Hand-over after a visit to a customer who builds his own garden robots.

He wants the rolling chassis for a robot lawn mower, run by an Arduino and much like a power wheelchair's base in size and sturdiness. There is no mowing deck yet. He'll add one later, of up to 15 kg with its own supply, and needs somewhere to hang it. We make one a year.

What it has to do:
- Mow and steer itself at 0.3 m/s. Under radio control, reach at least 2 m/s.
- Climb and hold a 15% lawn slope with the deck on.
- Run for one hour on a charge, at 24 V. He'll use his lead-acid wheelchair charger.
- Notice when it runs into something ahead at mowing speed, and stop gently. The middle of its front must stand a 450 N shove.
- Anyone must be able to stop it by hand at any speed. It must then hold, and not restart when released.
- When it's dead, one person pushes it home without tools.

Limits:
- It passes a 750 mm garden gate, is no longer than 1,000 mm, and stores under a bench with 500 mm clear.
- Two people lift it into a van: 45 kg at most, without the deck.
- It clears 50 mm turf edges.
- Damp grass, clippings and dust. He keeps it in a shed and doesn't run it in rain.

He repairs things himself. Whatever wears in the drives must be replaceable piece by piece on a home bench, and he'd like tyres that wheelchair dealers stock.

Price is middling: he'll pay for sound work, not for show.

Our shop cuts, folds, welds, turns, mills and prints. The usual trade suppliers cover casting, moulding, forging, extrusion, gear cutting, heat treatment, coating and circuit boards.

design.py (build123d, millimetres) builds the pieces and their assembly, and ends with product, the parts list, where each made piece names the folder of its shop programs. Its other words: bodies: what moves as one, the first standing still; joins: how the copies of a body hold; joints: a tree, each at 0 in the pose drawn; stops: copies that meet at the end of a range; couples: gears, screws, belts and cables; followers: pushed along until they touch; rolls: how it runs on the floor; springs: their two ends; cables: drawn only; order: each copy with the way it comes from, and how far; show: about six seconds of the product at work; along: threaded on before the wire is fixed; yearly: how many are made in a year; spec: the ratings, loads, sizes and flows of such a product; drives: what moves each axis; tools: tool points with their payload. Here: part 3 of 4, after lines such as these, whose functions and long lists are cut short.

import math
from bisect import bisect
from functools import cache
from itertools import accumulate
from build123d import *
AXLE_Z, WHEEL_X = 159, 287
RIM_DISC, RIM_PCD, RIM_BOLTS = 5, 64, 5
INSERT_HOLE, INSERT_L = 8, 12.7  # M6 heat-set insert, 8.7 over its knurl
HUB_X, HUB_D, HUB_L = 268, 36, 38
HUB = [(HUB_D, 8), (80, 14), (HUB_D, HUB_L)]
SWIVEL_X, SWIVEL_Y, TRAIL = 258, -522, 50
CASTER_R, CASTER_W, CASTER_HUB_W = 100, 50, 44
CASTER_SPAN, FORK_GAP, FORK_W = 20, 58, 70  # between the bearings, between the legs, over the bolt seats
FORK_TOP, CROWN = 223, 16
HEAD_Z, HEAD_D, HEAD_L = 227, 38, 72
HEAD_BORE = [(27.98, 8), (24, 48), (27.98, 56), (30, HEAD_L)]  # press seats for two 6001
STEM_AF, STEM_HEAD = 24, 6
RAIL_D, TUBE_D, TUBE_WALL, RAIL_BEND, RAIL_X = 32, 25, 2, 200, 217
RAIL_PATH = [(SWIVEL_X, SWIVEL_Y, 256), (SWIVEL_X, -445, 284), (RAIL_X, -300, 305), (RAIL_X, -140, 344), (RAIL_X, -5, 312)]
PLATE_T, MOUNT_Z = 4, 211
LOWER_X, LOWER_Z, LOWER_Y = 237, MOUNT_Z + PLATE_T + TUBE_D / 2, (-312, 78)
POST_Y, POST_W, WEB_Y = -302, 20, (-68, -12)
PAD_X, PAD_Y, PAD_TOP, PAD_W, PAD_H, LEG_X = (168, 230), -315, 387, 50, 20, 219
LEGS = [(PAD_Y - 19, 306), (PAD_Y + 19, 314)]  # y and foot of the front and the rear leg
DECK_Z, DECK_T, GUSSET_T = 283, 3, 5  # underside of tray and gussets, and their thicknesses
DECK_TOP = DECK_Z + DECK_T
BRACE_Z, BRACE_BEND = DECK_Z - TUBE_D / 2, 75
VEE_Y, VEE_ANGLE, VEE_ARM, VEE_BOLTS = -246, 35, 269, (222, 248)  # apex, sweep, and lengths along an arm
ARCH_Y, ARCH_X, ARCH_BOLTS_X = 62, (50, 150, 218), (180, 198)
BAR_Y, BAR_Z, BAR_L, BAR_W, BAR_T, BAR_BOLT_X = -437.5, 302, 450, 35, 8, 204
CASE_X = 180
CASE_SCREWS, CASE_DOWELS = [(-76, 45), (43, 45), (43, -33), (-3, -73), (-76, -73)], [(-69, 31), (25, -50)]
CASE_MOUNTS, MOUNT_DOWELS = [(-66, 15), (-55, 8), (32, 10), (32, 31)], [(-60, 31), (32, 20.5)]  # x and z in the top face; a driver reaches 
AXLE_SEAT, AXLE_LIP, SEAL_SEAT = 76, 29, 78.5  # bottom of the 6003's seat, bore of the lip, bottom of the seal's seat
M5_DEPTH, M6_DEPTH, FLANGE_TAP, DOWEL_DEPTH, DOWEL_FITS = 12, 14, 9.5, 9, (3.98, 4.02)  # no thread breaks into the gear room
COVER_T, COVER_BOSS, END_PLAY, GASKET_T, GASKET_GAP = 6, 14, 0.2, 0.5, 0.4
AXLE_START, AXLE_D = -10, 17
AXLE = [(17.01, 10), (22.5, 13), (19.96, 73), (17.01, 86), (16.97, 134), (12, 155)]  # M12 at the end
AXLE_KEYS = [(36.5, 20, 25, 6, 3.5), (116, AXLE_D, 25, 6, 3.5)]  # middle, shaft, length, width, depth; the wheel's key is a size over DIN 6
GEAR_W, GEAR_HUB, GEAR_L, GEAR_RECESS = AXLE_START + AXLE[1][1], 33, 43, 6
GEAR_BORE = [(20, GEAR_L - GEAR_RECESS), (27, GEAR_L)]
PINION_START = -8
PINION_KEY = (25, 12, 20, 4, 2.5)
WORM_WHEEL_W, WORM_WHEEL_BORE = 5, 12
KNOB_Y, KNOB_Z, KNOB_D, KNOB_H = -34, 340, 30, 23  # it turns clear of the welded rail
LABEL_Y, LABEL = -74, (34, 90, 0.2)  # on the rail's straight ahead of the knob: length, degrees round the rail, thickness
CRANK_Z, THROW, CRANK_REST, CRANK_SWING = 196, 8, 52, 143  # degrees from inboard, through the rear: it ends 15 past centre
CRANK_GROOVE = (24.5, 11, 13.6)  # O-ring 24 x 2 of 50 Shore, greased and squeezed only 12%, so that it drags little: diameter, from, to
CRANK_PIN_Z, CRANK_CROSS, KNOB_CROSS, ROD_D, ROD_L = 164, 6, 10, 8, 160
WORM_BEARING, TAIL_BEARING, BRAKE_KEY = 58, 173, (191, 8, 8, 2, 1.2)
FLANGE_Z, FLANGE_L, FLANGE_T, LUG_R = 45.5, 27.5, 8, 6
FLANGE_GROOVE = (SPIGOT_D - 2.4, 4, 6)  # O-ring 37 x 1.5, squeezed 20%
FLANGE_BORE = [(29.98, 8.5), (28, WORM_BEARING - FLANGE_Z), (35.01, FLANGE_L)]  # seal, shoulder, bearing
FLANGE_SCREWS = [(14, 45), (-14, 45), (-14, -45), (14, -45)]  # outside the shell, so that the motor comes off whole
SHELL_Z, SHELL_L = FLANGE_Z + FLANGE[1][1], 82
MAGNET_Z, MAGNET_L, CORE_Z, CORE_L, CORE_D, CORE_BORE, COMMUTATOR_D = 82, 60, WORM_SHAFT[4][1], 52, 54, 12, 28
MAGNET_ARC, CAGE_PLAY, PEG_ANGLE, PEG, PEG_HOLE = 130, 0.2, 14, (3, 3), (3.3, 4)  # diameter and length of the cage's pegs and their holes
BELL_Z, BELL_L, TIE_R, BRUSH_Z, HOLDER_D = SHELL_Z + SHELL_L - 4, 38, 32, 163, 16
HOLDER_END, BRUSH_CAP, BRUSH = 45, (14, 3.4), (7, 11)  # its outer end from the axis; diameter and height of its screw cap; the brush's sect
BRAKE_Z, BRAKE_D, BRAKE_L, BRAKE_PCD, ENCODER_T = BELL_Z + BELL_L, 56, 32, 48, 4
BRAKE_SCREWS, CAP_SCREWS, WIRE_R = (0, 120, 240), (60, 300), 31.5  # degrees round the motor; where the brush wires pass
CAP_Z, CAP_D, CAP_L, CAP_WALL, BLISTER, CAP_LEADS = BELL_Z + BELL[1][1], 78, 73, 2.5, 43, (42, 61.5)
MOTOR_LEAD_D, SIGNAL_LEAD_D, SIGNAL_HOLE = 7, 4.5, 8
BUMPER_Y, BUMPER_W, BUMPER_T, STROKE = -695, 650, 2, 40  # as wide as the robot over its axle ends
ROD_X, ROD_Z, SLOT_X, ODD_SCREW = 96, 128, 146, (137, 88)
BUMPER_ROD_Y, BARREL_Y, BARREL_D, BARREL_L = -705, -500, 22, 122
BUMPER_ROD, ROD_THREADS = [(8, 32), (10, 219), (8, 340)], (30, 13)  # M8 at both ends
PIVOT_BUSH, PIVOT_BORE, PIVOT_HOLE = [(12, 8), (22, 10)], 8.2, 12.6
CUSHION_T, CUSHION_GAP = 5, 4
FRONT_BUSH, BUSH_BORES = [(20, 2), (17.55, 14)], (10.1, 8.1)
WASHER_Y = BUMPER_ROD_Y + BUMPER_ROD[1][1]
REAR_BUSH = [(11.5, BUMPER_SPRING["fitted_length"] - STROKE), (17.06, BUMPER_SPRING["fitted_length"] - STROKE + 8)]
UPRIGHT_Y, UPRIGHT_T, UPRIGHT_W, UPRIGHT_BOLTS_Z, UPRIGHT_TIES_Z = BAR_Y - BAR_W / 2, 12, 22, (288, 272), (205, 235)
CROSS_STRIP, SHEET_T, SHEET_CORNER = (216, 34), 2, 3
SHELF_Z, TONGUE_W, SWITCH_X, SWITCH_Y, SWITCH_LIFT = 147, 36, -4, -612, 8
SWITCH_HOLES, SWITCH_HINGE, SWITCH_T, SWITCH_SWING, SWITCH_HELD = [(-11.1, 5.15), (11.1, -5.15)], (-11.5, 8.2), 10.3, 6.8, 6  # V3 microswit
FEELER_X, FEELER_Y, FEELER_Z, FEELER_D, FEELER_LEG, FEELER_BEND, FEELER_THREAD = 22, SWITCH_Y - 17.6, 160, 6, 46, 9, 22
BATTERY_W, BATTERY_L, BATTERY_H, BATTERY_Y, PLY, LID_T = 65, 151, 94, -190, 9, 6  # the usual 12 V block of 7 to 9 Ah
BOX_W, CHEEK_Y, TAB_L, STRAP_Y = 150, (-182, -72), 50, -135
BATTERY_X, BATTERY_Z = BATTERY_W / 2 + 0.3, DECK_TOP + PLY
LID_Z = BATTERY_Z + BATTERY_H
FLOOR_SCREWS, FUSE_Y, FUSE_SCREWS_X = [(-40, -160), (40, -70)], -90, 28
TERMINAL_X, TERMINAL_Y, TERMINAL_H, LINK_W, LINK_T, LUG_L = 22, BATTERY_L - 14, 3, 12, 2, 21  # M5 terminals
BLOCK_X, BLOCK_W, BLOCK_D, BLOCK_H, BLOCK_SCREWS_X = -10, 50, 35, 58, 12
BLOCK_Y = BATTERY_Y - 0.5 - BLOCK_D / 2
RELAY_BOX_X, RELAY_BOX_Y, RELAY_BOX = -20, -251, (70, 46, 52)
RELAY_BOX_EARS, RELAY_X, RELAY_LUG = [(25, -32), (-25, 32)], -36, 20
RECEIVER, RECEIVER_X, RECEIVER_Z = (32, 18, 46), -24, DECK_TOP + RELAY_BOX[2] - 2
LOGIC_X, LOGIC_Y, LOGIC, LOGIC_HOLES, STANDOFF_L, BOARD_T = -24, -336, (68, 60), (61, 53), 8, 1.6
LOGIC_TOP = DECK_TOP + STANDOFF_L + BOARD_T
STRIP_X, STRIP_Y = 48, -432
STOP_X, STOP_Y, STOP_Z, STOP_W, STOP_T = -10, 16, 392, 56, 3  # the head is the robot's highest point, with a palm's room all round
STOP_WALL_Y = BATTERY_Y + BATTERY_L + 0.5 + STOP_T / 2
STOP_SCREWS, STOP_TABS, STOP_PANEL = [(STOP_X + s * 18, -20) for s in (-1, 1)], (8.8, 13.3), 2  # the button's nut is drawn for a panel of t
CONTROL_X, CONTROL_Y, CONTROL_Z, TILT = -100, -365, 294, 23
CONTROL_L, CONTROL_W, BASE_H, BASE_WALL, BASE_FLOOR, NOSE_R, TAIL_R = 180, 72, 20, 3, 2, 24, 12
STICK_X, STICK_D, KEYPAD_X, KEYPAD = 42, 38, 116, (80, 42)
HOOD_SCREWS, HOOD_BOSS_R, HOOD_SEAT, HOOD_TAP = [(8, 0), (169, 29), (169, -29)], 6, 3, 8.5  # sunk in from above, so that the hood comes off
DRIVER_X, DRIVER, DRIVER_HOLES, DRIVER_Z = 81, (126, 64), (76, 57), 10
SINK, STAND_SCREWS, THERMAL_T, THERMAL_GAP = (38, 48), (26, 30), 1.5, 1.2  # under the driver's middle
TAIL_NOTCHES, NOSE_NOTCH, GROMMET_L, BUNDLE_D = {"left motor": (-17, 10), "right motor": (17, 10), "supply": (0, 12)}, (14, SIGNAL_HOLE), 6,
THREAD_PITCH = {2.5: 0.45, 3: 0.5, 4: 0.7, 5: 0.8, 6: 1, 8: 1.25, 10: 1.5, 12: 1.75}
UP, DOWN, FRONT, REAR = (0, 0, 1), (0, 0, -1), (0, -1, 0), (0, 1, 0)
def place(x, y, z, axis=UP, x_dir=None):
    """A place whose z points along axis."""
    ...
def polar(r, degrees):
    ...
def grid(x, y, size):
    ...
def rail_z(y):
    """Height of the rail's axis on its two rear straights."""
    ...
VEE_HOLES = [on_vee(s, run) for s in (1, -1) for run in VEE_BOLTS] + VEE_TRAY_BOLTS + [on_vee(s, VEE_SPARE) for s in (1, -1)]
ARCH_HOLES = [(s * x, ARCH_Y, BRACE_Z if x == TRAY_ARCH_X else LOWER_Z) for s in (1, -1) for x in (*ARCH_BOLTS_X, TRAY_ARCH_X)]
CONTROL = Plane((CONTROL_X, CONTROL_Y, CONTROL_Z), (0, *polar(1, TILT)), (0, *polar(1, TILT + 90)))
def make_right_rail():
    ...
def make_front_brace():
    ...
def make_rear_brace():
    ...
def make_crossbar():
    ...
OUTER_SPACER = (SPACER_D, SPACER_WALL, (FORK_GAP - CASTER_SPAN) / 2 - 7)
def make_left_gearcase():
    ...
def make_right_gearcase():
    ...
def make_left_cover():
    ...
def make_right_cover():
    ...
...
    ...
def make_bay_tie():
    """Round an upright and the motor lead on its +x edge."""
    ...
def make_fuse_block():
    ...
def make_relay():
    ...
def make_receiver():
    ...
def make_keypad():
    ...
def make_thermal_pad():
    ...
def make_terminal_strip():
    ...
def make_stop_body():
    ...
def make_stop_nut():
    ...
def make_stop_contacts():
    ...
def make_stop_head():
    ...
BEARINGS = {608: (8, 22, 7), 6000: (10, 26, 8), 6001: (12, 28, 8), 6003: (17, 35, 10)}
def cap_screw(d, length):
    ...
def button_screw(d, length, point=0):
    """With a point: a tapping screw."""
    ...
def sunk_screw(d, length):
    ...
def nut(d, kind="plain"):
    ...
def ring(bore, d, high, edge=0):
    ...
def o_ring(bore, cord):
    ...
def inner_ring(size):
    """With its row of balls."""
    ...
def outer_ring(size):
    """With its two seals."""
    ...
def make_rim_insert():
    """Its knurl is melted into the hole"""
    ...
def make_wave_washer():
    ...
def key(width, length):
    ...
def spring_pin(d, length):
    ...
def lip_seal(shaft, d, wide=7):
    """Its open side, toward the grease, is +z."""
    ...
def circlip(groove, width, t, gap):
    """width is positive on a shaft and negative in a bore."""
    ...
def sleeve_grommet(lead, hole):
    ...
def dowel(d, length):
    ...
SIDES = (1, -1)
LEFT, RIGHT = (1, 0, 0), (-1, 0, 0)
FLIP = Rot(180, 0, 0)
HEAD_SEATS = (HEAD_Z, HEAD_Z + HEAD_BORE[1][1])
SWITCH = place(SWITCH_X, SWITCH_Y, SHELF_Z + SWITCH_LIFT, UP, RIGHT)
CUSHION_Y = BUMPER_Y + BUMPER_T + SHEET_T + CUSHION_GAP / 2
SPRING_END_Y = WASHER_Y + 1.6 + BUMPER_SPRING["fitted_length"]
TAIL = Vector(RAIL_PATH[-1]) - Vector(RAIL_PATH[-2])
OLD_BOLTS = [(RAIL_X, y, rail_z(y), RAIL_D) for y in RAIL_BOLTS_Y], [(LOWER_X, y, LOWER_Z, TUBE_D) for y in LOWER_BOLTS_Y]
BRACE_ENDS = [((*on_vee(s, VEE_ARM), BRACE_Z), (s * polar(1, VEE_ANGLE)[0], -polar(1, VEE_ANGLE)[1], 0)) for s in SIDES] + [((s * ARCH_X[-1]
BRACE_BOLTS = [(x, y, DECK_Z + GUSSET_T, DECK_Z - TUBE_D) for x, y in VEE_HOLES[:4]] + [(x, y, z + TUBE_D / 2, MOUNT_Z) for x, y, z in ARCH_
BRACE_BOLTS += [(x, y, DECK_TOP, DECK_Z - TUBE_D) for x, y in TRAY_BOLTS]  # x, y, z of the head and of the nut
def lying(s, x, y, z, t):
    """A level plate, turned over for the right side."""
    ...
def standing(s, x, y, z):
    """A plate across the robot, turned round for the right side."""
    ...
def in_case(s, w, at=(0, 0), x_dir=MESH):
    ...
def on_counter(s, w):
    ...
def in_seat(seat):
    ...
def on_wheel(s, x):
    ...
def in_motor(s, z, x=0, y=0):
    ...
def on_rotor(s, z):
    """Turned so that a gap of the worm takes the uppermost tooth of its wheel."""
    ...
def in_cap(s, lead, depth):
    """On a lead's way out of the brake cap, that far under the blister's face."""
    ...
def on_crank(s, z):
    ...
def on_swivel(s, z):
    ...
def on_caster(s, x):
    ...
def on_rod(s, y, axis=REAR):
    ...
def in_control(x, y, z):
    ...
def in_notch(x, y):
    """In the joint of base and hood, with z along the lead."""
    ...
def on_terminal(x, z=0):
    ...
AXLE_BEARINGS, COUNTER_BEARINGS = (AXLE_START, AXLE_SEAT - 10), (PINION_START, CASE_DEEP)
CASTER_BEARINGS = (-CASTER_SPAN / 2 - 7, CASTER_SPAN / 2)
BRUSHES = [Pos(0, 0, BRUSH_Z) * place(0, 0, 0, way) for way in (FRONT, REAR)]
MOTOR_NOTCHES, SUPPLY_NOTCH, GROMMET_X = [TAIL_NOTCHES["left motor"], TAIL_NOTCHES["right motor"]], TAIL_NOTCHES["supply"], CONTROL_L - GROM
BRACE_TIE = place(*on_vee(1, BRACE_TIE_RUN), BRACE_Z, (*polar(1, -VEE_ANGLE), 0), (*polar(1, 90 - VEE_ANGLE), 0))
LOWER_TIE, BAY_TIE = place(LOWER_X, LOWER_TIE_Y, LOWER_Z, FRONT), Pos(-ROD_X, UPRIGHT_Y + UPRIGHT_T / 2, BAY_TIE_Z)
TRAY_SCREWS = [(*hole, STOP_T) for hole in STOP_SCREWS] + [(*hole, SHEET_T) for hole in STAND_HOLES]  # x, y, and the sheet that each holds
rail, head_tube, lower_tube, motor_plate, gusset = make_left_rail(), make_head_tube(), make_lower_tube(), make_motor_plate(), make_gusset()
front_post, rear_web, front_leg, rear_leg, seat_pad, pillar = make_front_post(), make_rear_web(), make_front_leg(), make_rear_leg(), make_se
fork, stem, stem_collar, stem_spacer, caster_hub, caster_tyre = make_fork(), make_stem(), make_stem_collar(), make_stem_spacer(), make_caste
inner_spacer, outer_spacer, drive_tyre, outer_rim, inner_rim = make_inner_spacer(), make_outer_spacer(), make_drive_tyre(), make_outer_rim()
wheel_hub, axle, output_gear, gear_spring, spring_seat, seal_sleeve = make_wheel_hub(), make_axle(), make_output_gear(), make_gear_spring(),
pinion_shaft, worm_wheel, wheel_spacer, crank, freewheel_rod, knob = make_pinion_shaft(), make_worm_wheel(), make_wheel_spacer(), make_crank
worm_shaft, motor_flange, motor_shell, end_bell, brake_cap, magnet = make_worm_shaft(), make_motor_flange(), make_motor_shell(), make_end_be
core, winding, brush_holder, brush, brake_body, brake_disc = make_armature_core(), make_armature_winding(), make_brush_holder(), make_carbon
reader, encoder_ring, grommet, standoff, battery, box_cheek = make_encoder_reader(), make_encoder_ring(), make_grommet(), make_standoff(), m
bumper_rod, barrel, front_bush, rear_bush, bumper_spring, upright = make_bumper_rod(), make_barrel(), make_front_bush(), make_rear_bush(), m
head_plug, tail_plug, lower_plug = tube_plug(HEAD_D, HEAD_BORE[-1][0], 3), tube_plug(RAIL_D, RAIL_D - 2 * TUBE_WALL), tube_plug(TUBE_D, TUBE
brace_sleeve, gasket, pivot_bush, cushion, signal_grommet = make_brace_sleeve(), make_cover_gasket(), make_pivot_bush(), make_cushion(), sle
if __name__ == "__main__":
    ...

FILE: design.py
    magnet_cage, brush_cap, wave_washer, rim_insert, cable_lug = make_magnet_cage(), make_brush_cap(), make_wave_washer(), make_rim_insert(), make_cable_lug()
    lug_cap, release_label = make_lug_cap(), make_release_label()
    lead_tie, upright_tie = cable_tie(Circle(MOTOR_LEAD_D / 2)), cable_tie(Rectangle(UPRIGHT_W + 2.8, UPRIGHT_T))
    shaft_clip, bore_clip = circlip(CLIP_GROOVE[0], 2.3, 1, 3.3), circlip(BORE_GROOVE[0], -3.4, 1.5, 6.8)

    assembly = Compound(children=[
        Pos(RAIL_PATH[0]) * rail,  # Left rail-1
        Pos(-SWIVEL_X, *RAIL_PATH[0][1:]) * make_right_rail(),  # Right rail-1
        *[on_swivel(s, HEAD_Z) * head_tube for s in SIDES],  # Head tube
        *[place(s * LOWER_X, LOWER_Y[0], LOWER_Z, REAR) * lower_tube for s in SIDES],  # Lower tube
        *[lying(s, RAIL_X, 0, MOUNT_Z, PLATE_T) * motor_plate for s in SIDES],  # Motor plate
        *[standing(s, LOWER_X, POST_Y, LOWER_Z) * front_post for s in SIDES],  # Front post
        *[place(s * (RAIL_X + RAIL_D / 2) - PLATE_T * (s < 0), 0, LOWER_Z + TUBE_D / 2, LEFT, REAR) * rear_web for s in SIDES],  # Rear web
        *[lying(s, BAR_BOLT_X, BAR_Y, DECK_Z, GUSSET_T) * gusset for s in SIDES],  # Gusset
        *[standing(s, LEG_X, LEGS[0][0], PAD_TOP - PAD_H) * front_leg for s in SIDES],  # Front leg
        *[standing(s, LEG_X, LEGS[1][0], PAD_TOP - PAD_H) * rear_leg for s in SIDES],  # Rear leg
        *[place(s * PAD_X[0], PAD_Y, PAD_TOP - PAD_H / 2, (s, 0, 0)) * seat_pad for s in SIDES],  # Seat pad
        *[on_swivel(s, HEAD_Z + HEAD_L) * head_plug for s in SIDES],  # Head plug
        *[place(s * RAIL_X, *RAIL_PATH[-1][1:], tuple(TAIL)) * tail_plug for s in SIDES],  # Tail plug
        *[place(s * LOWER_X, y, LOWER_Z, way) * lower_plug for s in SIDES for y, way in zip(LOWER_Y, (FRONT, REAR))],  # Lower plug
        *[place(s * (x + d / 2), y, z, (s, 0, 0)) * button_screw(5, 40) for s in SIDES for x, y, z, d in OLD_BOLTS[0]],  # Rail bolt
        *[place(s * (x - d / 2), y, z, (-s, 0, 0)) * nut(5, "lock") for s in SIDES for x, y, z, d in OLD_BOLTS[0]],  # Rail nut
        *[place(s * (x + d / 2), y, z, (s, 0, 0)) * button_screw(5, 35) for s in SIDES for x, y, z, d in OLD_BOLTS[1]],  # Lower bolt
        *[place(s * (x - d / 2), y, z, (-s, 0, 0)) * nut(5, "lock") for s in SIDES for x, y, z, d in OLD_BOLTS[1]],  # Lower nut
        Pos(0, VEE_Y, BRACE_Z) * make_front_brace(),  # Front brace-1
        Pos(0, ARCH_Y, BRACE_Z) * make_rear_brace(),  # Rear brace-1
        *[Pos(x, y, z - TUBE_D / 2) * brace_sleeve for x, y, z in [(*hole, BRACE_Z) for hole in VEE_HOLES] + ARCH_HOLES],  # Brace sleeve
        *[place(*end, way) * lower_plug for end, way in BRACE_ENDS],  # Brace plug
        Pos(0, 0, DECK_Z) * make_tray(),  # Tray-1
        *[Pos(x, y, head) * button_screw(6, 40) for x, y, head, _ in BRACE_BOLTS],  # Brace bolt
        *[place(x, y, under, DOWN) * nut(6, "lock") for x, y, _, under in BRACE_BOLTS],  # Brace nut
        *[Pos(s * BAR_BOLT_X, BAR_Y, DECK_Z + GUSSET_T) * pillar for s in SIDES],  # Pillar
        Pos(0, BAR_Y, BAR_Z) * make_crossbar(),  # Crossbar-1
        *[Pos(s * BAR_BOLT_X, BAR_Y, BAR_Z + BAR_T) * button_screw(8, 40) for s in SIDES],  # Crossbar bolt
        *[place(s * BAR_BOLT_X, BAR_Y, DECK_Z, DOWN) * nut(8, "lock") for s in SIDES],  # Crossbar nut

        *[on_swivel(s, FORK_TOP) * fork for s in SIDES],  # Fork
        *[on_swivel(s, FORK_TOP - CROWN - STEM_HEAD) * stem for s in SIDES],  # Stem
        *[on_swivel(s, FORK_TOP - CROWN) * stem_collar for s in SIDES],  # Stem collar
        *[on_swivel(s, z) * inner_ring(6001) for s in SIDES for z in HEAD_SEATS],  # Head bearing inner
        *[on_swivel(s, z) * outer_ring(6001) for s in SIDES for z in HEAD_SEATS],  # Head bearing outer
        *[on_swivel(s, HEAD_Z + HEAD_BORE[0][1]) * stem_spacer for s in SIDES],  # Stem spacer
        *[on_swivel(s, HEAD_Z + HEAD_BORE[2][1]) * nut(10, "lock") for s in SIDES],  # Stem nut
        *[on_caster(s, -CASTER_HUB_W / 2) * caster_hub for s in SIDES],  # Caster hub
        *[on_caster(s, 0) * caster_tyre for s in SIDES],  # Caster tyre
        *[on_caster(s, x) * inner_ring(608) for s in SIDES for x in CASTER_BEARINGS],  # Caster bearing inner
        *[on_caster(s, x) * outer_ring(608) for s in SIDES for x in CASTER_BEARINGS],  # Caster bearing outer
        *[on_caster(s, -CASTER_SPAN / 2) * inner_spacer for s in SIDES],  # Inner spacer
        *[on_caster(s, x) * outer_spacer for s in SIDES for x in (-FORK_GAP / 2, FORK_GAP / 2 - OUTER_SPACER[2])],  # Outer spacer
        *[on_caster(s, FORK_W / 2) * button_screw(8, 80) for s in SIDES],  # Caster bolt
        *[on_caster(s, -FORK_W / 2) * FLIP * nut(8, "lock") for s in SIDES],  # Caster nut

        in_case(1, 0, x_dir=REAR) * make_left_gearcase(),  # Left gearcase-1
        in_case(-1, 0, x_dir=FRONT) * make_right_gearcase(),  # Right gearcase-1
        *[place(s * (CASE_X - GASKET_GAP / 2) - GASKET_T / 2, 0, AXLE_Z, LEFT, REAR) * gasket for s in SIDES],  # Cover gasket
        in_case(1, -GASKET_GAP, x_dir=REAR) * make_left_cover(),  # Left cover-1
        in_case(-1, -GASKET_GAP, x_dir=FRONT) * make_right_cover(),  # Right cover-1
        *[in_case(s, -COVER_T - GASKET_GAP, at) * FLIP * cap_screw(5, 16) for s in SIDES for at in CASE_SCREWS],  # Cover screw
        *[in_case(s, -4, at) * dowel(4, 12) for s in SIDES for at in CASE_DOWELS],  # Cover dowel
        *[Pos(s * (CASE_X + w), u, MOUNT_Z + PLATE_T) * cap_screw(6, 16) for s in SIDES for u, w in CASE_MOUNTS],  # Mount screw
        *[Pos(s * (CASE_X + w), u, MOUNT_Z - DOWEL_DEPTH) * dowel(4, 12) for s in SIDES for u, w in MOUNT_DOWELS],  # Mount dowel
        *[in_case(s, AXLE_START) * axle for s in SIDES],  # Axle
        *[in_case(s, AXLE_START) * in_seat(seat) * key(6, 25) for s in SIDES for seat in AXLE_KEYS],  # Axle key
        *[in_case(s, w) * inner_ring(6003) for s in SIDES for w in AXLE_BEARINGS],  # Axle bearing inner
        *[in_case(s, w) * outer_ring(6003) for s in SIDES for w in AXLE_BEARINGS],  # Axle bearing outer
        *[in_case(s, GEAR_W) * output_gear for s in SIDES],  # Output gear
        *[in_case(s, GEAR_W + GEAR_BORE[0][1]) * gear_spring for s in SIDES],  # Gear spring
        *[in_case(s, AXLE_START + AXLE[2][1]) * spring_seat for s in SIDES],  # Spring seat
        *[in_case(s, AXLE_SEAT) * seal_sleeve for s in SIDES],  # Seal sleeve
        *[in_case(s, SEAL_SEAT + 7) * FLIP * lip_seal(22, 35) for s in SIDES],  # Axle seal
        *[on_counter(s, PINION_START) * pinion_shaft for s in SIDES],  # Pinion shaft
        *[on_counter(s, PINION_START) * in_seat(PINION_KEY) * key(4, 20) for s in SIDES],  # Pinion key
        *[on_counter(s, WORM_WHEEL_W) * worm_wheel for s in SIDES],  # Worm wheel
        *[on_counter(s, 0) * wheel_spacer for s in SIDES],  # Wheel spacer
        *[on_counter(s, w) * inner_ring(6000) for s in SIDES for w in COUNTER_BEARINGS],  # Pinion bearing inner
        *[on_counter(s, w) * outer_ring(6000) for s in SIDES for w in COUNTER_BEARINGS],  # Pinion bearing outer
        *[on_crank(s, CRANK_Z) * crank for s in SIDES],  # Crank
        *[on_crank(s, CRANK_Z + sum(CRANK_GROOVE[1:]) / 2) * o_ring(24, 2) for s in SIDES],  # Crank O-ring
        *[on_crank(s, CRANK_PIN_Z) * Pos(THROW, 0, 0) * dowel(6, 50) for s in SIDES],  # Crank pin
        *[on_crank(s, CRANK_Z) * freewheel_rod for s in SIDES],  # Freewheel rod
        *[on_crank(s, CRANK_Z + z) * Rot(90, 0, 0) * spring_pin(3, 20) for s in SIDES for z in ROD_CROSSES],  # Cross pin
        *[on_crank(s, KNOB_Z) * knob for s in SIDES],  # Knob
        *[place(s * RAIL_X, LABEL_Y, rail_z(LABEL_Y), tuple(TAIL)) * Rot(0, 0, -90 - LABEL[1] / 2) * release_label for s in SIDES],  # Release label

        *[on_rotor(s, 0) * worm_shaft for s in SIDES],  # Worm shaft
        *[in_motor(s, FLANGE_Z) * motor_flange for s in SIDES],  # Motor flange
        *[in_motor(s, FLANGE_Z + sum(FLANGE_GROOVE[1:]) / 2) * o_ring(37, 1.5) for s in SIDES],  # Flange O-ring
        *[in_motor(s, FLANGE_Z + FLANGE_BORE[0][1]) * FLIP * lip_seal(17, 30) for s in SIDES],  # Motor seal
        *[on_rotor(s, WORM_BEARING) * inner_ring(6003) for s in SIDES],  # Worm bearing inner
        *[in_motor(s, WORM_BEARING) * outer_ring(6003) for s in SIDES],  # Worm bearing outer
        *[on_rotor(s, WORM_BEARING - 1) * shaft_clip for s in SIDES],  # Shaft circlip
        *[in_motor(s, FLANGE_Z + BORE_GROOVE[1]) * bore_clip for s in SIDES],  # Bore circlip
        *[in_motor(s, SHELL_Z, *at) * cap_screw(5, 16) for s in SIDES for at in FLANGE_SCREWS],  # Flange screw
        *[on_rotor(s, CORE_Z) * core for s in SIDES],  # Armature core
        *[on_rotor(s, CORE_Z) * winding for s in SIDES],  # Armature winding
        *[in_motor(s, SHELL_Z) * motor_shell for s in SIDES],  # Motor shell
        *[in_motor(s, MAGNET_Z) * magnet_cage for s in SIDES],  # Magnet cage
        *[in_motor(s, MAGNET_Z) * Rot(0, 0, a - MAGNET_ARC / 2) * magnet for s in SIDES for a in (90, 270)],  # Magnet
        *[in_motor(s, BELL_Z) * end_bell for s in SIDES],  # End bell
        *[on_rotor(s, TAIL_BEARING) * inner_ring(608) for s in SIDES],  # Tail bearing inner
        *[in_motor(s, TAIL_BEARING) * outer_ring(608) for s in SIDES],  # Tail bearing outer
        *[in_motor(s, TAIL_BEARING + 7) * wave_washer for s in SIDES],  # Wave washer
        *[in_motor(s, BRAKE_Z, *at) * cap_screw(4, 120) for s in SIDES for at in TIE_BOLTS],  # Tie bolt
        *[in_motor(s, 0) * at * brush_holder for s in SIDES for at in BRUSHES],  # Brush holder
        *[in_motor(s, 0) * at * brush for s in SIDES for at in BRUSHES],  # Carbon brush
        *[in_motor(s, 0) * at * Pos(0, 0, HOLDER_END) * brush_cap for s in SIDES for at in BRUSHES],  # Brush cap
        *[on_rotor(s, 0) * in_seat(BRAKE_KEY) * key(2, 8) for s in SIDES],  # Brake key
        *[in_motor(s, BRAKE_Z) * brake_body for s in SIDES],  # Brake body
        *[on_rotor(s, BRAKE_Z + 3) * brake_disc for s in SIDES],  # Brake disc
        *[in_motor(s, BRAKE_Z + BRAKE_L) * reader for s in SIDES],  # Encoder reader
        *[on_rotor(s, BRAKE_Z + BRAKE_L + 0.5) * encoder_ring for s in SIDES],  # Encoder ring
        *[in_motor(s, BRAKE_Z + BRAKE_L + ENCODER_T, *polar(BRAKE_PCD / 2, a)) * cap_screw(3, 45) for s in SIDES for a in BRAKE_SCREWS],  # Brake screw
        *[in_motor(s, CAP_Z) * brake_cap for s in SIDES],  # Brake cap
        *[in_cap(s, 0, 0) * grommet for s in SIDES],  # Cap grommet
        *[in_cap(s, 1, 5) * signal_grommet for s in SIDES],  # Encoder grommet
        *[in_cap(s, 0, 5.25) * lead_tie for s in SIDES],  # Cap tie
        *[in_cap(s, 1, 3.25) * lead_tie for s in SIDES],  # Encoder tie
        *[in_motor(s, CAP_Z + CAP_L, *polar(TIE_R, a)) * cap_screw(4, 55) for s in SIDES for a in CAP_SCREWS],  # Cap screw

        *[on_wheel(s, HUB_X) * wheel_hub for s in SIDES],  # Wheel hub
        *[on_wheel(s, WHEEL_X) * inner_rim for s in SIDES],  # Inner rim
        *[on_wheel(s, WHEEL_X) * outer_rim for s in SIDES],  # Outer rim
        *[on_wheel(s, WHEEL_X) * drive_tyre for s in SIDES],  # Drive tyre
        *[on_wheel(s, WHEEL_X) * at * rim_insert for s in SIDES for at in PolarLocations(RIM_PCD / 2, RIM_BOLTS)],  # Rim insert

        *[on_wheel(s, HUB_X + HUB[0][1]) * at * FLIP * cap_screw(6, 20) for s in SIDES for at in PolarLocations(RIM_PCD / 2, RIM_BOLTS)],  # Rim screw
        *[on_wheel(s, HUB_X + HUB_L) * ring(13, 24, 2.5) for s in SIDES],  # Wheel washer
        *[on_wheel(s, HUB_X + HUB_L + 2.5) * nut(12, "lock") for s in SIDES],  # Wheel nut

        *[on_rod(s, UPRIGHT_Y + UPRIGHT_T, FRONT) * upright for s in SIDES],  # Upright
        place(0, UPRIGHT_Y, sum(UPRIGHT_BOLTS_Z) / 2, FRONT) * make_cross_strip(),  # Cross strip-1
        *[place(s * ROD_X, UPRIGHT_Y - t, z, FRONT) * button_screw(6, 10) for z, t in [*((z, SHEET_T) for z in UPRIGHT_BOLTS_Z), (FEELER_Z, DECK_T)] for s in SIDES],  # Upright screw
        *[Pos(ROD_X + 1.4, UPRIGHT_Y + UPRIGHT_T / 2, z) * upright_tie for z in UPRIGHT_TIES_Z],  # Upright tie
        *[on_rod(s, BARREL_Y) * barrel for s in SIDES],  # Barrel
        *[on_rod(s, BARREL_Y - FRONT_BUSH[0][1]) * front_bush for s in SIDES],  # Front bush
        *[on_rod(s, SPRING_END_Y - REAR_BUSH[0][1]) * rear_bush for s in SIDES],  # Rear bush
        *[on_rod(s, WASHER_Y + 1.6) * bumper_spring for s in SIDES],  # Bumper spring
        *[on_rod(s, BUMPER_ROD_Y) * bumper_rod for s in SIDES],  # Bumper rod
        *[on_rod(s, y) * ring(8.4, 16, 1.6) for s in SIDES for y in (WASHER_Y, BARREL_Y + BARREL_L)],  # Rod washer
        *[on_rod(s, BARREL_Y + BARREL_L + 1.6) * nut(8, "lock") for s in SIDES],  # Rod nut
        *[on_rod(s, BUMPER_Y + PIVOT_BUSH[1][1]) * nut(8) for s in SIDES],  # Backing nut
        *[on_rod(s, BUMPER_Y) * pivot_bush for s in SIDES],  # Pivot bush
        *[on_rod(s, CUSHION_Y - CUSHION_T / 2) * cushion for s in SIDES],  # Cushion
        *[on_rod(s, BUMPER_Y, FRONT) * ring(8.4, 16, 1.6) for s in SIDES],  # Plate washer
        *[on_rod(s, BUMPER_Y - 1.6, FRONT) * nut(8, "dome") for s in SIDES],  # Dome nut
        Pos(0, BUMPER_Y, ROD_Z) * make_bumper_plate(),  # Bumper plate-1
        place(ODD_SCREW[0], BUMPER_Y, ODD_SCREW[1], FRONT) * button_screw(5, 10),  # Plate screw-1
        place(ODD_SCREW[0], BUMPER_Y + BUMPER_T, ODD_SCREW[1], REAR) * nut(5, "lock"),  # Plate nut-1
        Pos(0, BUMPER_Y, ROD_Z) * make_switch_shelf(),  # Switch shelf-1
        SWITCH * make_switch_body(),  # Switch body-1
        SWITCH * Pos(SWITCH_HINGE) * Rot(0, 0, -SWITCH_HELD) * Pos(-Vector(SWITCH_HINGE)) * make_switch_lever(),  # Switch lever-1
        *[Pos(x, y, SHELF_Z) * ring(3.2, 6, SWITCH_LIFT, 0.2) for x, y in SHELF_HOLES],  # Switch spacer
        *[Pos(x, y, SHELF_Z + SWITCH_LIFT + SWITCH_T) * cap_screw(3, 25) for x, y in SHELF_HOLES],  # Switch screw
        *[place(x, y, SHELF_Z - SHEET_T, DOWN) * nut(3, "lock") for x, y in SHELF_HOLES],  # Switch nut
        place(0, UPRIGHT_Y, FEELER_Z, FRONT) * make_low_bar(),  # Low bar-1
        Pos(FEELER_X, UPRIGHT_Y, FEELER_Z) * make_feeler(),  # Feeler-1
        *[place(FEELER_X, y, FEELER_Z, way) * nut(6) for y, way in ((UPRIGHT_Y - DECK_T, FRONT), (UPRIGHT_Y, REAR))],  # Feeler nut

        Pos(0, BATTERY_Y, DECK_TOP) * make_box_floor(),  # Box floor-1
        *[place(s * (BOX_W / 2 - PLY), CHEEK_MID, BATTERY_Z, (s, 0, 0), (0, s, 0)) * box_cheek for s in SIDES],  # Box cheek
        Pos(0, CHEEK_MID, LID_Z) * make_box_lid(),  # Box lid-1
        *[Pos(x, y, BATTERY_Z - SUNK) * sunk_screw(4, 20) for x, y in FLOOR_SCREWS],  # Floor screw
        *[place(x, y, DECK_Z, DOWN) * nut(4, "lock") for x, y in FLOOR_SCREWS],  # Floor nut
        Pos(BATTERY_X, BATTERY_Y, BATTERY_Z) * battery,  # Left battery-1
        Pos(-BATTERY_X, BATTERY_Y, BATTERY_Z) * battery,  # Right battery-1
        on_terminal(0) * make_battery_link(),  # Battery link-1
        *[on_terminal(s * (BATTERY_X + TERMINAL_X)) * Rot(0, 0, 180) * cable_lug for s in SIDES],  # Cable lug
        *[on_terminal(s * (BATTERY_X + TERMINAL_X)) * Rot(0, 0, 180) * lug_cap for s in SIDES],  # Lug cap
        on_terminal(0) * make_link_cap(),  # Link cap-1
        *[on_terminal(s * BATTERY_X + x, LINK_T) * button_screw(5, 8) for s in SIDES for x, *_ in TERMINALS],  # Terminal screw
        place(0, STRAP_Y, (DECK_Z + LID_Z + LID_T) / 2, FRONT) * make_strap(),  # Strap-1
        Pos(BLOCK_X, BLOCK_Y, DECK_TOP) * make_block(),  # Block-1
        *[place(x, y, DECK_Z, DOWN) * button_screw(3.5, 22, 2.8) for x, y in BLOCK_SCREWS],  # Block screw
        Pos(0, FUSE_Y, LID_Z + LID_T) * make_fuse_block(),  # Fuse block-1
        *[place(s * FUSE_SCREWS_X, FUSE_Y, LID_Z + SUNK, DOWN) * sunk_screw(3, 16) for s in SIDES],  # Fuse screw
        *[Pos(s * FUSE_SCREWS_X, FUSE_Y, LID_Z + LID_T + 4) * nut(3, "lock") for s in SIDES],  # Fuse nut
        Pos(STOP_X, STOP_WALL_Y, DECK_TOP) * make_stop_bracket(),  # Stop bracket-1
        *[place(x, y, DECK_Z, DOWN) * button_screw(4, 12) for x, y, _ in TRAY_SCREWS],  # Tray screw
        *[Pos(x, y, DECK_TOP + t) * nut(4, "lock") for x, y, t in TRAY_SCREWS],  # Tray nut
        Pos(STOP_X, STOP_Y, STOP_Z) * make_stop_body(),  # Stop body-1
        Pos(STOP_X, STOP_Y, STOP_Z) * make_stop_head(),  # Stop head-1
        Pos(STOP_X, STOP_Y, STOP_Z + STOP_PANEL - STOP_T) * make_stop_nut(),  # Stop nut-1
        Pos(STOP_X, STOP_Y, STOP_Z) * make_stop_contacts(),  # Stop contacts-1
        Pos(RELAY_X, RELAY_BOX_Y, DECK_TOP) * make_relay(),  # Relay-1
        Pos(RELAY_BOX_X, RELAY_BOX_Y, DECK_TOP) * make_relay_box(),  # Relay box-1
        *[Pos(x, y, DECK_TOP + 3) * button_screw(4, 12) for x, y in RELAY_SCREWS],  # Relay screw
        *[place(x, y, DECK_Z, DOWN) * nut(4, "lock") for x, y in RELAY_SCREWS],  # Relay nut
        Pos(RECEIVER_X, RELAY_BOX_Y, RECEIVER_Z) * make_receiver(),  # Receiver-1
        *[Pos(x, y, DECK_TOP) * standoff for x, y in grid(LOGIC_X, LOGIC_Y, LOGIC_HOLES)],  # Standoff
        *[place(x, y, DECK_Z, DOWN) * cap_screw(3, 6) for x, y in grid(LOGIC_X, LOGIC_Y, LOGIC_HOLES)],  # Standoff screw
        Pos(LOGIC_X, LOGIC_Y, DECK_TOP + STANDOFF_L) * make_logic_board(),  # Logic board-1
        *[Pos(x, y, LOGIC_TOP) * cap_screw(3, 5) for x, y in grid(LOGIC_X, LOGIC_Y, LOGIC_HOLES)],  # Logic screw
        Pos(STRIP_X, STRIP_Y, BAR_Z + BAR_T) * make_terminal_strip(),  # Terminal strip-1
        *[Pos(STRIP_X + 8 * s, STRIP_Y, BAR_Z + BAR_T + 6.4) * cap_screw(2.5, 10) for s in SIDES],  # Strip screw
        Pos(CONTROL_X, CONTROL_Y, DECK_TOP) * make_controller_stand(),  # Controller stand-1
        CONTROL.location * make_controller_base(),  # Controller base-1
        *[in_control(x, y, -SHEET_T) * FLIP * button_screw(4, 10) for x, y in grid(DRIVER_X, 0, STAND_SCREWS)],  # Stand screw
        *[in_notch(GROMMET_X, y) * sleeve_grommet(MOTOR_LEAD_D, d) for y, d in MOTOR_NOTCHES],  # Base grommet
        *[in_notch(GROMMET_X - 1.25, y) * lead_tie for y, _ in MOTOR_NOTCHES],  # Base tie
        in_notch(GROMMET_X, SUPPLY_NOTCH[0]) * sleeve_grommet(BUNDLE_D, SUPPLY_NOTCH[1]),  # Supply grommet-1
        in_notch(GROMMET_X - 1.25, SUPPLY_NOTCH[0]) * cable_tie(Circle(BUNDLE_D / 2)),  # Supply tie-1
        in_control(DRIVER_X, 0, DRIVER_Z - THERMAL_GAP) * make_thermal_pad(),  # Thermal pad-1
        in_control(DRIVER_X, 0, DRIVER_Z) * make_driver_board(),  # Driver board-1
        *[in_control(x, y, DRIVER_Z + BOARD_T) * cap_screw(3, 6) for x, y in grid(DRIVER_X, 0, DRIVER_HOLES)],  # Driver screw
        in_control(0, 0, BASE_H) * make_controller_hood(),  # Controller hood-1
        *[in_control(x, y, BASE_H + HOOD_SEAT) * cap_screw(3, 10) for x, y in HOOD_SCREWS],  # Hood screw
        in_control(KEYPAD_X, 0, BASE_H + KEYPAD_Z) * make_keypad(),  # Keypad-1
        in_notch(0, NOSE_NOTCH[0]) * signal_grommet,  # Hood grommet-1
        BRACE_TIE * make_brace_tie(),  # Brace tie-1
        LOWER_TIE * make_lower_tie(),  # Lower tie-1
        BAY_TIE * make_bay_tie(),  # Bay tie-1
    ])


# ======== The product
S235, S355, DC01, CHROME_MOLY = "mild steel S235", "structural steel S355", "steel DC01", "alloy steel 42CrMo4"
AL, STAINLESS = "aluminium 6061-T6", "stainless steel 303"
BLUE, BLACK, NYLON, BROWN, GREY_TYRE = "#1f2f86 paint", "#1b1b1d paint", "#202124 plastic", "#7a4f3c paint", "#c3c5bb rubber"
MADE = [  # material, finish, pieces
    (S235, BLUE, "Left rail, Right rail, Head tube, Lower tube, Front post, Rear web, Front leg, Rear leg, Seat pad"),
    (S355, BLUE, "Motor plate, Gusset"),
    (S235, BLACK, "Front brace, Rear brace, Brace sleeve, Tray, Motor shell"),
    (S355, "#4b5058 paint", "Crossbar, Low bar"),
    (S355, BROWN, "Upright, Barrel"),
    ("galvanised steel DX51D", "zinc steel", "Cross strip"),
    (S355, "#3b5068 paint", "Bumper plate"),
    (DC01, BLACK, "Switch shelf, Controller stand"),
    (S355, BLACK, "Stop bracket"),
    ("copper", "copper", "Battery link"),
    (STAINLESS, "stainless steel", "Stem collar, Stem spacer, Inner spacer, Outer spacer, Freewheel rod, Pivot bush"),
    ("stainless steel 304", "stainless steel", "Feeler"),
    ("steel C45", "bright steel", "Spring seat, Wheel spacer, Crank"),
    (CHROME_MOLY, "bright steel", "Axle, Worm shaft, Seal sleeve"),
    (CHROME_MOLY, "nickel", "Stem, Bumper rod"),
    ("case-hardening steel 16MnCr5", "hardened steel", "Pinion shaft, Output gear"),
    ("phosphor bronze", "bronze", "Front bush, Rear bush"),
    ("spring steel", "spring steel", "Gear spring, Bumper spring"),
    (AL, "aluminium", "Pillar, Motor flange, End bell, Wheel hub"),
    (AL, "#1b1b1d anodised", "Left gearcase, Right gearcase, Left cover, Right cover, Controller base"),
    ("acetal (POM)", NYLON, "Caster hub"),
    ("PA12", NYLON, "Fork, Inner rim, Outer rim, Magnet cage, Brake cap, Relay box, Controller hood, Lug cap, Link cap"),
    ("PA12", "#e0261c plastic", "Knob"),
    ("rubber NBR", "black rubber", "Cover gasket"),
    ("rubber EPDM", "black rubber", "Cushion"),
    ("plywood", "maple", "Box floor, Box cheek, Box lid"),
    ("pine", "pine", "Block"),
    ("FR4", "#1f7fd0 plastic", "Logic board"),
    ("FR4", "green plastic", "Driver board")]
STANDARD = {  # screws that go into tapped metal get medium thread lock
    "ISO7380 M5x40": "Rail bolt", "ISO7380 M5x35": "Lower bolt", "ISO7380 M5x10": "Plate screw", "ISO7040 M5": "Rail nut, Lower nut, Plate nut",
    "ISO7380 M6x40": "Brace bolt", "ISO7040 M6": "Brace nut", "ISO7380 M8x40": "Crossbar bolt", "ISO7380 M8x80": "Caster bolt",
    "ISO7040 M8": "Crossbar nut, Caster nut, Rod nut", "ISO7040 M10": "Stem nut", "ISO7040 M12": "Wheel nut", "ISO7089 M12": "Wheel washer", "ISO7380 M5x8": "Terminal screw",
    "ISO4032 M6": "Feeler nut", "ISO4032 M8": "Backing nut", "DIN1587 M8": "Dome nut", "ISO7089 M8": "Plate washer, Rod washer", "ISO7380 M6x10": "Upright screw",
    "ISO7380 M4x12": "Tray screw, Relay screw", "ISO10511 M4": "Tray nut, Relay nut, Floor nut", "ISO7380 M4x10": "Stand screw", "ISO4762 M5x16": "Cover screw, Flange screw",
    "ISO4762 M6x16": "Mount screw", "ISO4762 M6x20": "Rim screw", "ISO4762 M4x55": "Cap screw", "ISO4762 M3x45": "Brake screw",
    "ISO4762 M3x6": "Standoff screw, Driver screw", "ISO4762 M3x5": "Logic screw", "ISO4762 M3x10": "Hood screw", "ISO4762 M3x25": "Switch screw", "ORING 24x2": "Crank O-ring", "ORING 37x1.5": "Flange O-ring",
    "ISO4762 M2.5x10": "Strip screw", "ISO10642 M4x20": "Floor screw", "TAPPING 3.5x22": "Block screw", "ISO10642 M3x16": "Fuse screw", "ISO10511 M3": "Fuse nut, Switch nut",
    "ISO2338 4x12": "Cover dowel, Mount dowel", "ISO2338 6x50": "Crank pin"}
SEALED = {"Caster": (608, 12), "Tail": (608, 12), "Pinion": (6000, 19), "Head": (6001, 22), "Axle": (6003, 39), "Worm": (6003, 39)}  # ball bearings: size, grams
MORE_PLAY = ("Tail", "Pinion")  # class C3, since their tight seats take up the normal radial play
ARMATURE, BRAKE = "wound armature of a DC motor, 24 V 320 W 3000 rpm, 54 x 52, bore 12", "spring-applied brake 1 N m, 24 V 10 W, bore 8, 56 x 32, flange"
ENCODER, MICROSWITCH = "Hall ring encoder, 5 V, 16 pulses, bore 8", "lever microswitch V3, roller lever 25 mm, 5 A 250 V"
STOP_BUTTON, BATTERY = "emergency stop button 16 mm, 30 mm head, twist release, 1 NC", "sealed lead battery 12 V 9 Ah, high rate, 135 A, M5 terminals, 151 x 65 x 94"
SLEEVE_GROMMET = "rubber sleeve grommet for a hole of {:g} mm, {:g} mm cable"
TIES = ("Cap tie", "Encoder tie", "Base tie", "Supply tie")  # each takes the pull on a lead, inside the wall that it passes
FRAME_TIES = {"Brace tie": "Front brace-1", "Lower tie": "Lower tube-1", "Bay tie": "Upright-2"}  # and what each holds its leads to
UNITS = {  # sold as, material, finish, grams
    "Head plug": ("tube end plug or cap, plug for tube dia. 38 x 3-4", "polyethylene", "#9aa0a8 plastic", 4),
    "Tail plug": ("tube end plug or cap, plug for tube dia. 32 x 1-2.5", "polyethylene", NYLON, 3),
    "Lower plug": ("tube end plug or cap, plug for tube dia. 25 x 1-2.5", "polyethylene", NYLON, 2.5),
    "Brace plug": ("tube end plug or cap, plug for tube dia. 25 x 1-2.5", "polyethylene", NYLON, 2.5),
    "Caster tyre": ("solid foam caster tyre 200 x 50, bead 100", "foam", GREY_TYRE, 420),
    "Drive tyre": ("foam-filled wheelchair tyre 62-203, ribbed", "rubber", GREY_TYRE, 1350),
    "Rim insert": ("heat-set insert M6 x 12.7, brass, for an 8 mm hole", "brass", "brass", 2.6),
    "Worm wheel": ("throated bronze worm wheel, module 1.25, 40 teeth, for a left-hand worm of 5 starts at 35 centres, bore 12 with keyway", "phosphor bronze", "bronze", 290),  # a throat takes a gear cutter's worm hob
    "Wave washer": ("wave spring washer for bearing 608, 21.6 x 17.8 x 0.3, 30 N", "spring steel", "bright steel", 0.28),
    "Axle key": ("parallel key DIN6885 A 6 x 6 x 25, steel C45", "steel C45", "bright steel", 6.7),
    "Pinion key": ("parallel key DIN6885 A 4 x 4 x 20, steel C45", "steel C45", "bright steel", 2.4),
    "Brake key": ("parallel key DIN6885 A 2 x 2 x 8, steel C45", "steel C45", "bright steel", 0.24),
    "Axle seal": ("rotary shaft seal 22 x 35 x 7, type A, nbr", "rubber", "black rubber", 9),
    "Motor seal": ("rotary shaft seal 17 x 30 x 7, type A, nbr", "rubber", "black rubber", 7.4),
    "Cross pin": ("slotted spring pin ISO 8752 3 x 20, heavy duty, 6.32 kN", "spring steel", "oiled spring steel", 0.66),
    "Shaft circlip": ("shaft circlip DIN 471 17 x 1, groove 16.2 x 1.1", "spring steel", "blackened spring steel", 0.83),
    "Bore circlip": ("bore circlip DIN 472 35 x 1.5, groove 37 x 1.6", "spring steel", "blackened spring steel", 3.3),
    "Tie bolt": ("motor through bolt M4 x 120, socket head, 8.8", "steel", "zinc steel", 12),
    "Armature core": (ARMATURE, "electrical steel M400-50A", "steel", 640),
    "Armature winding": (ARMATURE, "copper", "copper", 390),
    "Magnet": ("ferrite arc magnet, 72 x 55 x 60, 130 degrees", "ferrite", "dark grey", 220),
    "Brush holder": ("cartridge brush holder 16 x 29 with collar and brass box, for 7 x 11 brushes", "bakelite", "#b9b9b4 plastic", 9),
    "Brush cap": ("screw cap M14 x 1 for a cartridge brush holder", "bakelite", "#b9b9b4 plastic", 0.8),
    "Carbon brush": ("motor carbon brush 7 x 11, 25 A, with spring and lead", "carbon graphite", "black", 4),
    "Brake body": (BRAKE, "steel", "zinc steel", 380),
    "Brake disc": (BRAKE, "steel", "dark grey", 30),
    "Encoder reader": (ENCODER, "PA6", "black plastic", 12),
    "Encoder ring": (ENCODER, "PA6", "dark grey", 2),
    "Cap grommet": ("rubber grommet for a 12 mm hole, 12 x 8, 2 mm panel", "rubber", "black rubber", 0.95),
    "Base grommet": (SLEEVE_GROMMET.format(MOTOR_NOTCHES[0][1], MOTOR_LEAD_D), "rubber", "black rubber", 0.3),
    "Supply grommet": (SLEEVE_GROMMET.format(SUPPLY_NOTCH[1], BUNDLE_D), "rubber", "black rubber", 0.35),
    **{name: (SLEEVE_GROMMET.format(SIGNAL_HOLE, SIGNAL_LEAD_D), "rubber", "black rubber", 0.25) for name in ("Hood grommet", "Encoder grommet")},
    **{name: ("cable tie 2.5 x 100, nylon, 80 N", "pa66", "black plastic", 0.3) for name in TIES},
    **{name: ("cable tie 2.5 x 160, nylon, 80 N", "pa66", "black plastic", 0.4) for name in ("Upright tie", *FRAME_TIES)},
    "Switch spacer": ("aluminium round spacer M3 x 8, plain, outside 6", "aluminium", "aluminium", 0.44),
    "Switch body": (MICROSWITCH, "pbt", "white plastic", 6.1),
    "Switch lever": (MICROSWITCH, "stainless steel 304", "stainless steel", 0.84),
    "Left battery": (BATTERY, "ABS", "#1668c8 plastic", 2550),
    "Right battery": (BATTERY, "ABS", "#dfe3e6 plastic", 2550),
    "Cable lug": ("tubular cable lug M5, 6 mm2, tinned copper", "copper", "tin", 3),
    "Strap": ("cable tie 7.6 x 750, nylon, 540 N", "PA6", "#f0f0ec plastic", 9),
    "Fuse block": ("fuse block, 32 V, two ways, with a bolted 50 A MIDI fuse and a 2 A blade fuse", "PA6", "#4a2a28 plastic", 45),
    "Stop body": (STOP_BUTTON, "pa6", "black plastic", 5),
    "Stop contacts": (STOP_BUTTON, "pa6", "grey plastic", 5),
    "Stop head": (STOP_BUTTON, "pa6", "#8e2f2c plastic", 6),
    "Stop nut": (STOP_BUTTON, "pa6", "grey plastic", 1.5),
    "Relay": ("cube relay, coil 24 V 1.8 W, one make contact 70 A on 9.5 mm tabs, with lug", "PA6", "black plastic", 40),
    "Receiver": ("radio control receiver 2.4 GHz, 5 V 30 mA", "ABS", "black plastic", 15),
    "Release label": ("printed label 34 x 25, laminated, self-adhesive: turn both knobs back before letting go", "PET", "#f2c500 plastic", 0.25),
    "Standoff": ("hexagon standoff M3 x 8, female-female, 5.5 across flats, brass", "brass", "brass", 1.41),
    "Terminal strip": ("screw terminal strip 4 x 2.5 mm2, 24 A", "PA6", "#d9b8b0 plastic", 9),
    "Thermal pad": ("thermal gap pad 38 x 48 x 1.5, 3 W/mK", "silicone", "grey rubber", 7),
    "Keypad": ("membrane keypad 80 x 42, a 30 V on key, two keys and charge gauge at 5 V, self-adhesive", "PET", "#aab6bd plastic", 8)}


def thread(d, start, end, male=False, pitch=None, at=(0, 0)):
    return {"male": male, "d": d, "pitch": pitch or THREAD_PITCH[d], "from": [*at, start], "to": [*at, end]}


pieces = {name: {"folder": name.lower().replace(" ", "_"), "material": material, "finish": finish} for material, finish, names in MADE for name in names.split(", ")}
pieces |= {name: {"bought": size} | ({"finish": "zinc steel"} if size[:7] in ("ISO7380", "ISO4762") else {}) for size, names in STANDARD.items() for name in names.split(", ")}
pieces |= {name: dict(zip(("bought", "material", "finish", "grams"), unit)) for name, unit in UNITS.items()}
pieces |= {f"{name} bearing {part}": {"bought": "sealed ball bearing {}-2RS{}, {} x {} x {}".format(size, " C3" * (name in MORE_PLAY), *BEARINGS[size]), "material": "bearing steel 100Cr6", "finish": "bright steel", "grams": round(share * grams, 1)}
           for name, (size, grams) in SEALED.items() for part, share in (("inner", 0.3), ("outer", 0.7))}
for name in ("Cross pin", "Shaft circlip", "Bore circlip", "Wave washer", "Cap grommet", "Strap", "Upright tie", *TIES, *FRAME_TIES):
    pieces[name]["flexible"] = True
pieces["Tie bolt"]["threads"] = [thread(4, -120, -100, True)]
pieces["Bumper rod"]["threads"] = [thread(8, 0, ROD_THREADS[0], True), thread(8, BUMPER_ROD[-1][1] - ROD_THREADS[1], BUMPER_ROD[-1][1], True)]
pieces["Rim insert"]["threads"] = [thread(6, 0, INSERT_L)]
pieces["Brush holder"]["threads"], pieces["Brush cap"]["threads"] = [thread(BRUSH_CAP[0], HOLDER_END, HOLDER_END - BRUSH_CAP[1], False, 1)], [thread(BRUSH_CAP[0], 0, -BRUSH_CAP[1], True, 1)]
for name in ("Left battery", "Right battery"):
    pieces[name]["threads"] = [thread(5, z, z - 8, at=(x, y)) for x, y, z in TERMINALS]
pieces["Standoff"]["threads"] = [thread(3, 0, STANDOFF_L / 2), thread(3, STANDOFF_L, STANDOFF_L / 2)]
pieces["Stop body"]["threads"], pieces["Stop nut"]["threads"] = [thread(16, -9.5, -0.5, True, 1)], [thread(16, -STOP_PANEL - 3.9, -STOP_PANEL, False, 1)]


def copies(names, *numbers):
    return [f"{name}-{n}" for name in names.split(", ") for n in numbers or (1,)]


def at(location):
    return list(location.position)


def put(names, way=None, travel=60, **words):
    step = {"put": [names] if isinstance(names, str) else names, **words}
    return step | {"from": list(way), "travel": travel} if way else step


def group(name, *steps):
    return {"group": name, "steps": list(steps)}


def hinge(name, on, moves, location, axis, **words):
    return {"name": name, "type": "hinge", "on": on, "moves": moves, "at": at(location), "axis": list(axis), **words}


bodies = {"frame": ["Left rail-1"], "bumper": copies("Bumper plate, Switch shelf, Switch body, Plate screw, Plate nut"), "switch lever": ["Switch lever-1"], "stop head": ["Stop head-1"]}
bodies["bumper"] += copies("Bumper rod, Rod nut, Backing nut, Pivot bush, Cushion, Plate washer, Dome nut, Switch spacer, Switch screw, Switch nut", 1, 2) + copies("Rod washer", 1, 2, 3, 4)
joints = [
    {"name": "bumper", "type": "slide", "on": "frame", "moves": "bumper", "at": at(on_rod(1, BARREL_Y)), "axis": list(REAR), "range": [0, STROKE]},
    hinge("bumper switch", "bumper", "switch lever", SWITCH * Pos(*SWITCH_HINGE, SWITCH_T / 2), DOWN, range=[-SWITCH_HELD, SWITCH_SWING - SWITCH_HELD]),
    {"name": "stop button", "type": "slide", "on": "frame", "moves": "stop head", "at": [STOP_X, STOP_Y, STOP_Z], "axis": list(DOWN), "range": [0, 4], "holds_by": ["Stop head-1", "Stop body-1"]}]
stops = [{"joint": "bumper", "at": 0, "between": ["Rod washer-2", "Barrel-1"]}, {"joint": "bumper", "at": STROKE, "between": ["Rod washer-1", "Rear bush-1"]}]
followers = [{"joint": "bumper switch", "between": ["Switch lever-1", "Feeler-1"], "toward": -1}]
joins = [["Box cheek-1", "Box floor-1", "glue"], ["Box cheek-2", "Box floor-1", "glue"], ["Strap-1", "Tray-1", "tie"],
         ["Receiver-1", "Relay box-1", "glue"], ["Keypad-1", "Controller hood-1", "glue"], ["Thermal pad-1", "Controller base-1", "glue"]]
JOINT_GROMMETS, JOINT_TIES = copies("Base grommet", 1, 2) + copies("Supply grommet, Hood grommet"), copies("Base tie", 1, 2) + ["Supply tie-1"]
joins += [[c, "Controller base-1", "clamp"] for c in JOINT_GROMMETS] + [[c, "Upright-1", "tie"] for c in copies("Upright tie", 1, 2)]
joins += [[tie, grommet, "tie"] for tie, grommet in zip(JOINT_TIES, JOINT_GROMMETS)]  # each is tied on its lead and only bears on the grommet
joins += [[f"{name}-1", member, "tie"] for name, member in FRAME_TIES.items()]
joins += [["Lug cap-1", "Left battery-1", "press"], ["Lug cap-2", "Right battery-1", "press"], ["Link cap-1", "Battery link-1", "press"]]
SLEEVES = {"Front brace": copies("Brace sleeve", *range(1, 9)), "Rear brace": copies("Brace sleeve", *range(9, 15))}
joins += [[c, f"{brace}-1", "weld"] for brace, sleeves in SLEEVES.items() for c in sleeves]  # TIG, dressed flush; the other welds are MIG fillets
couples, springs, drives, rolling, sides_built, wheels_fitted, casters_fitted, guides_built = ([] for _ in range(8))
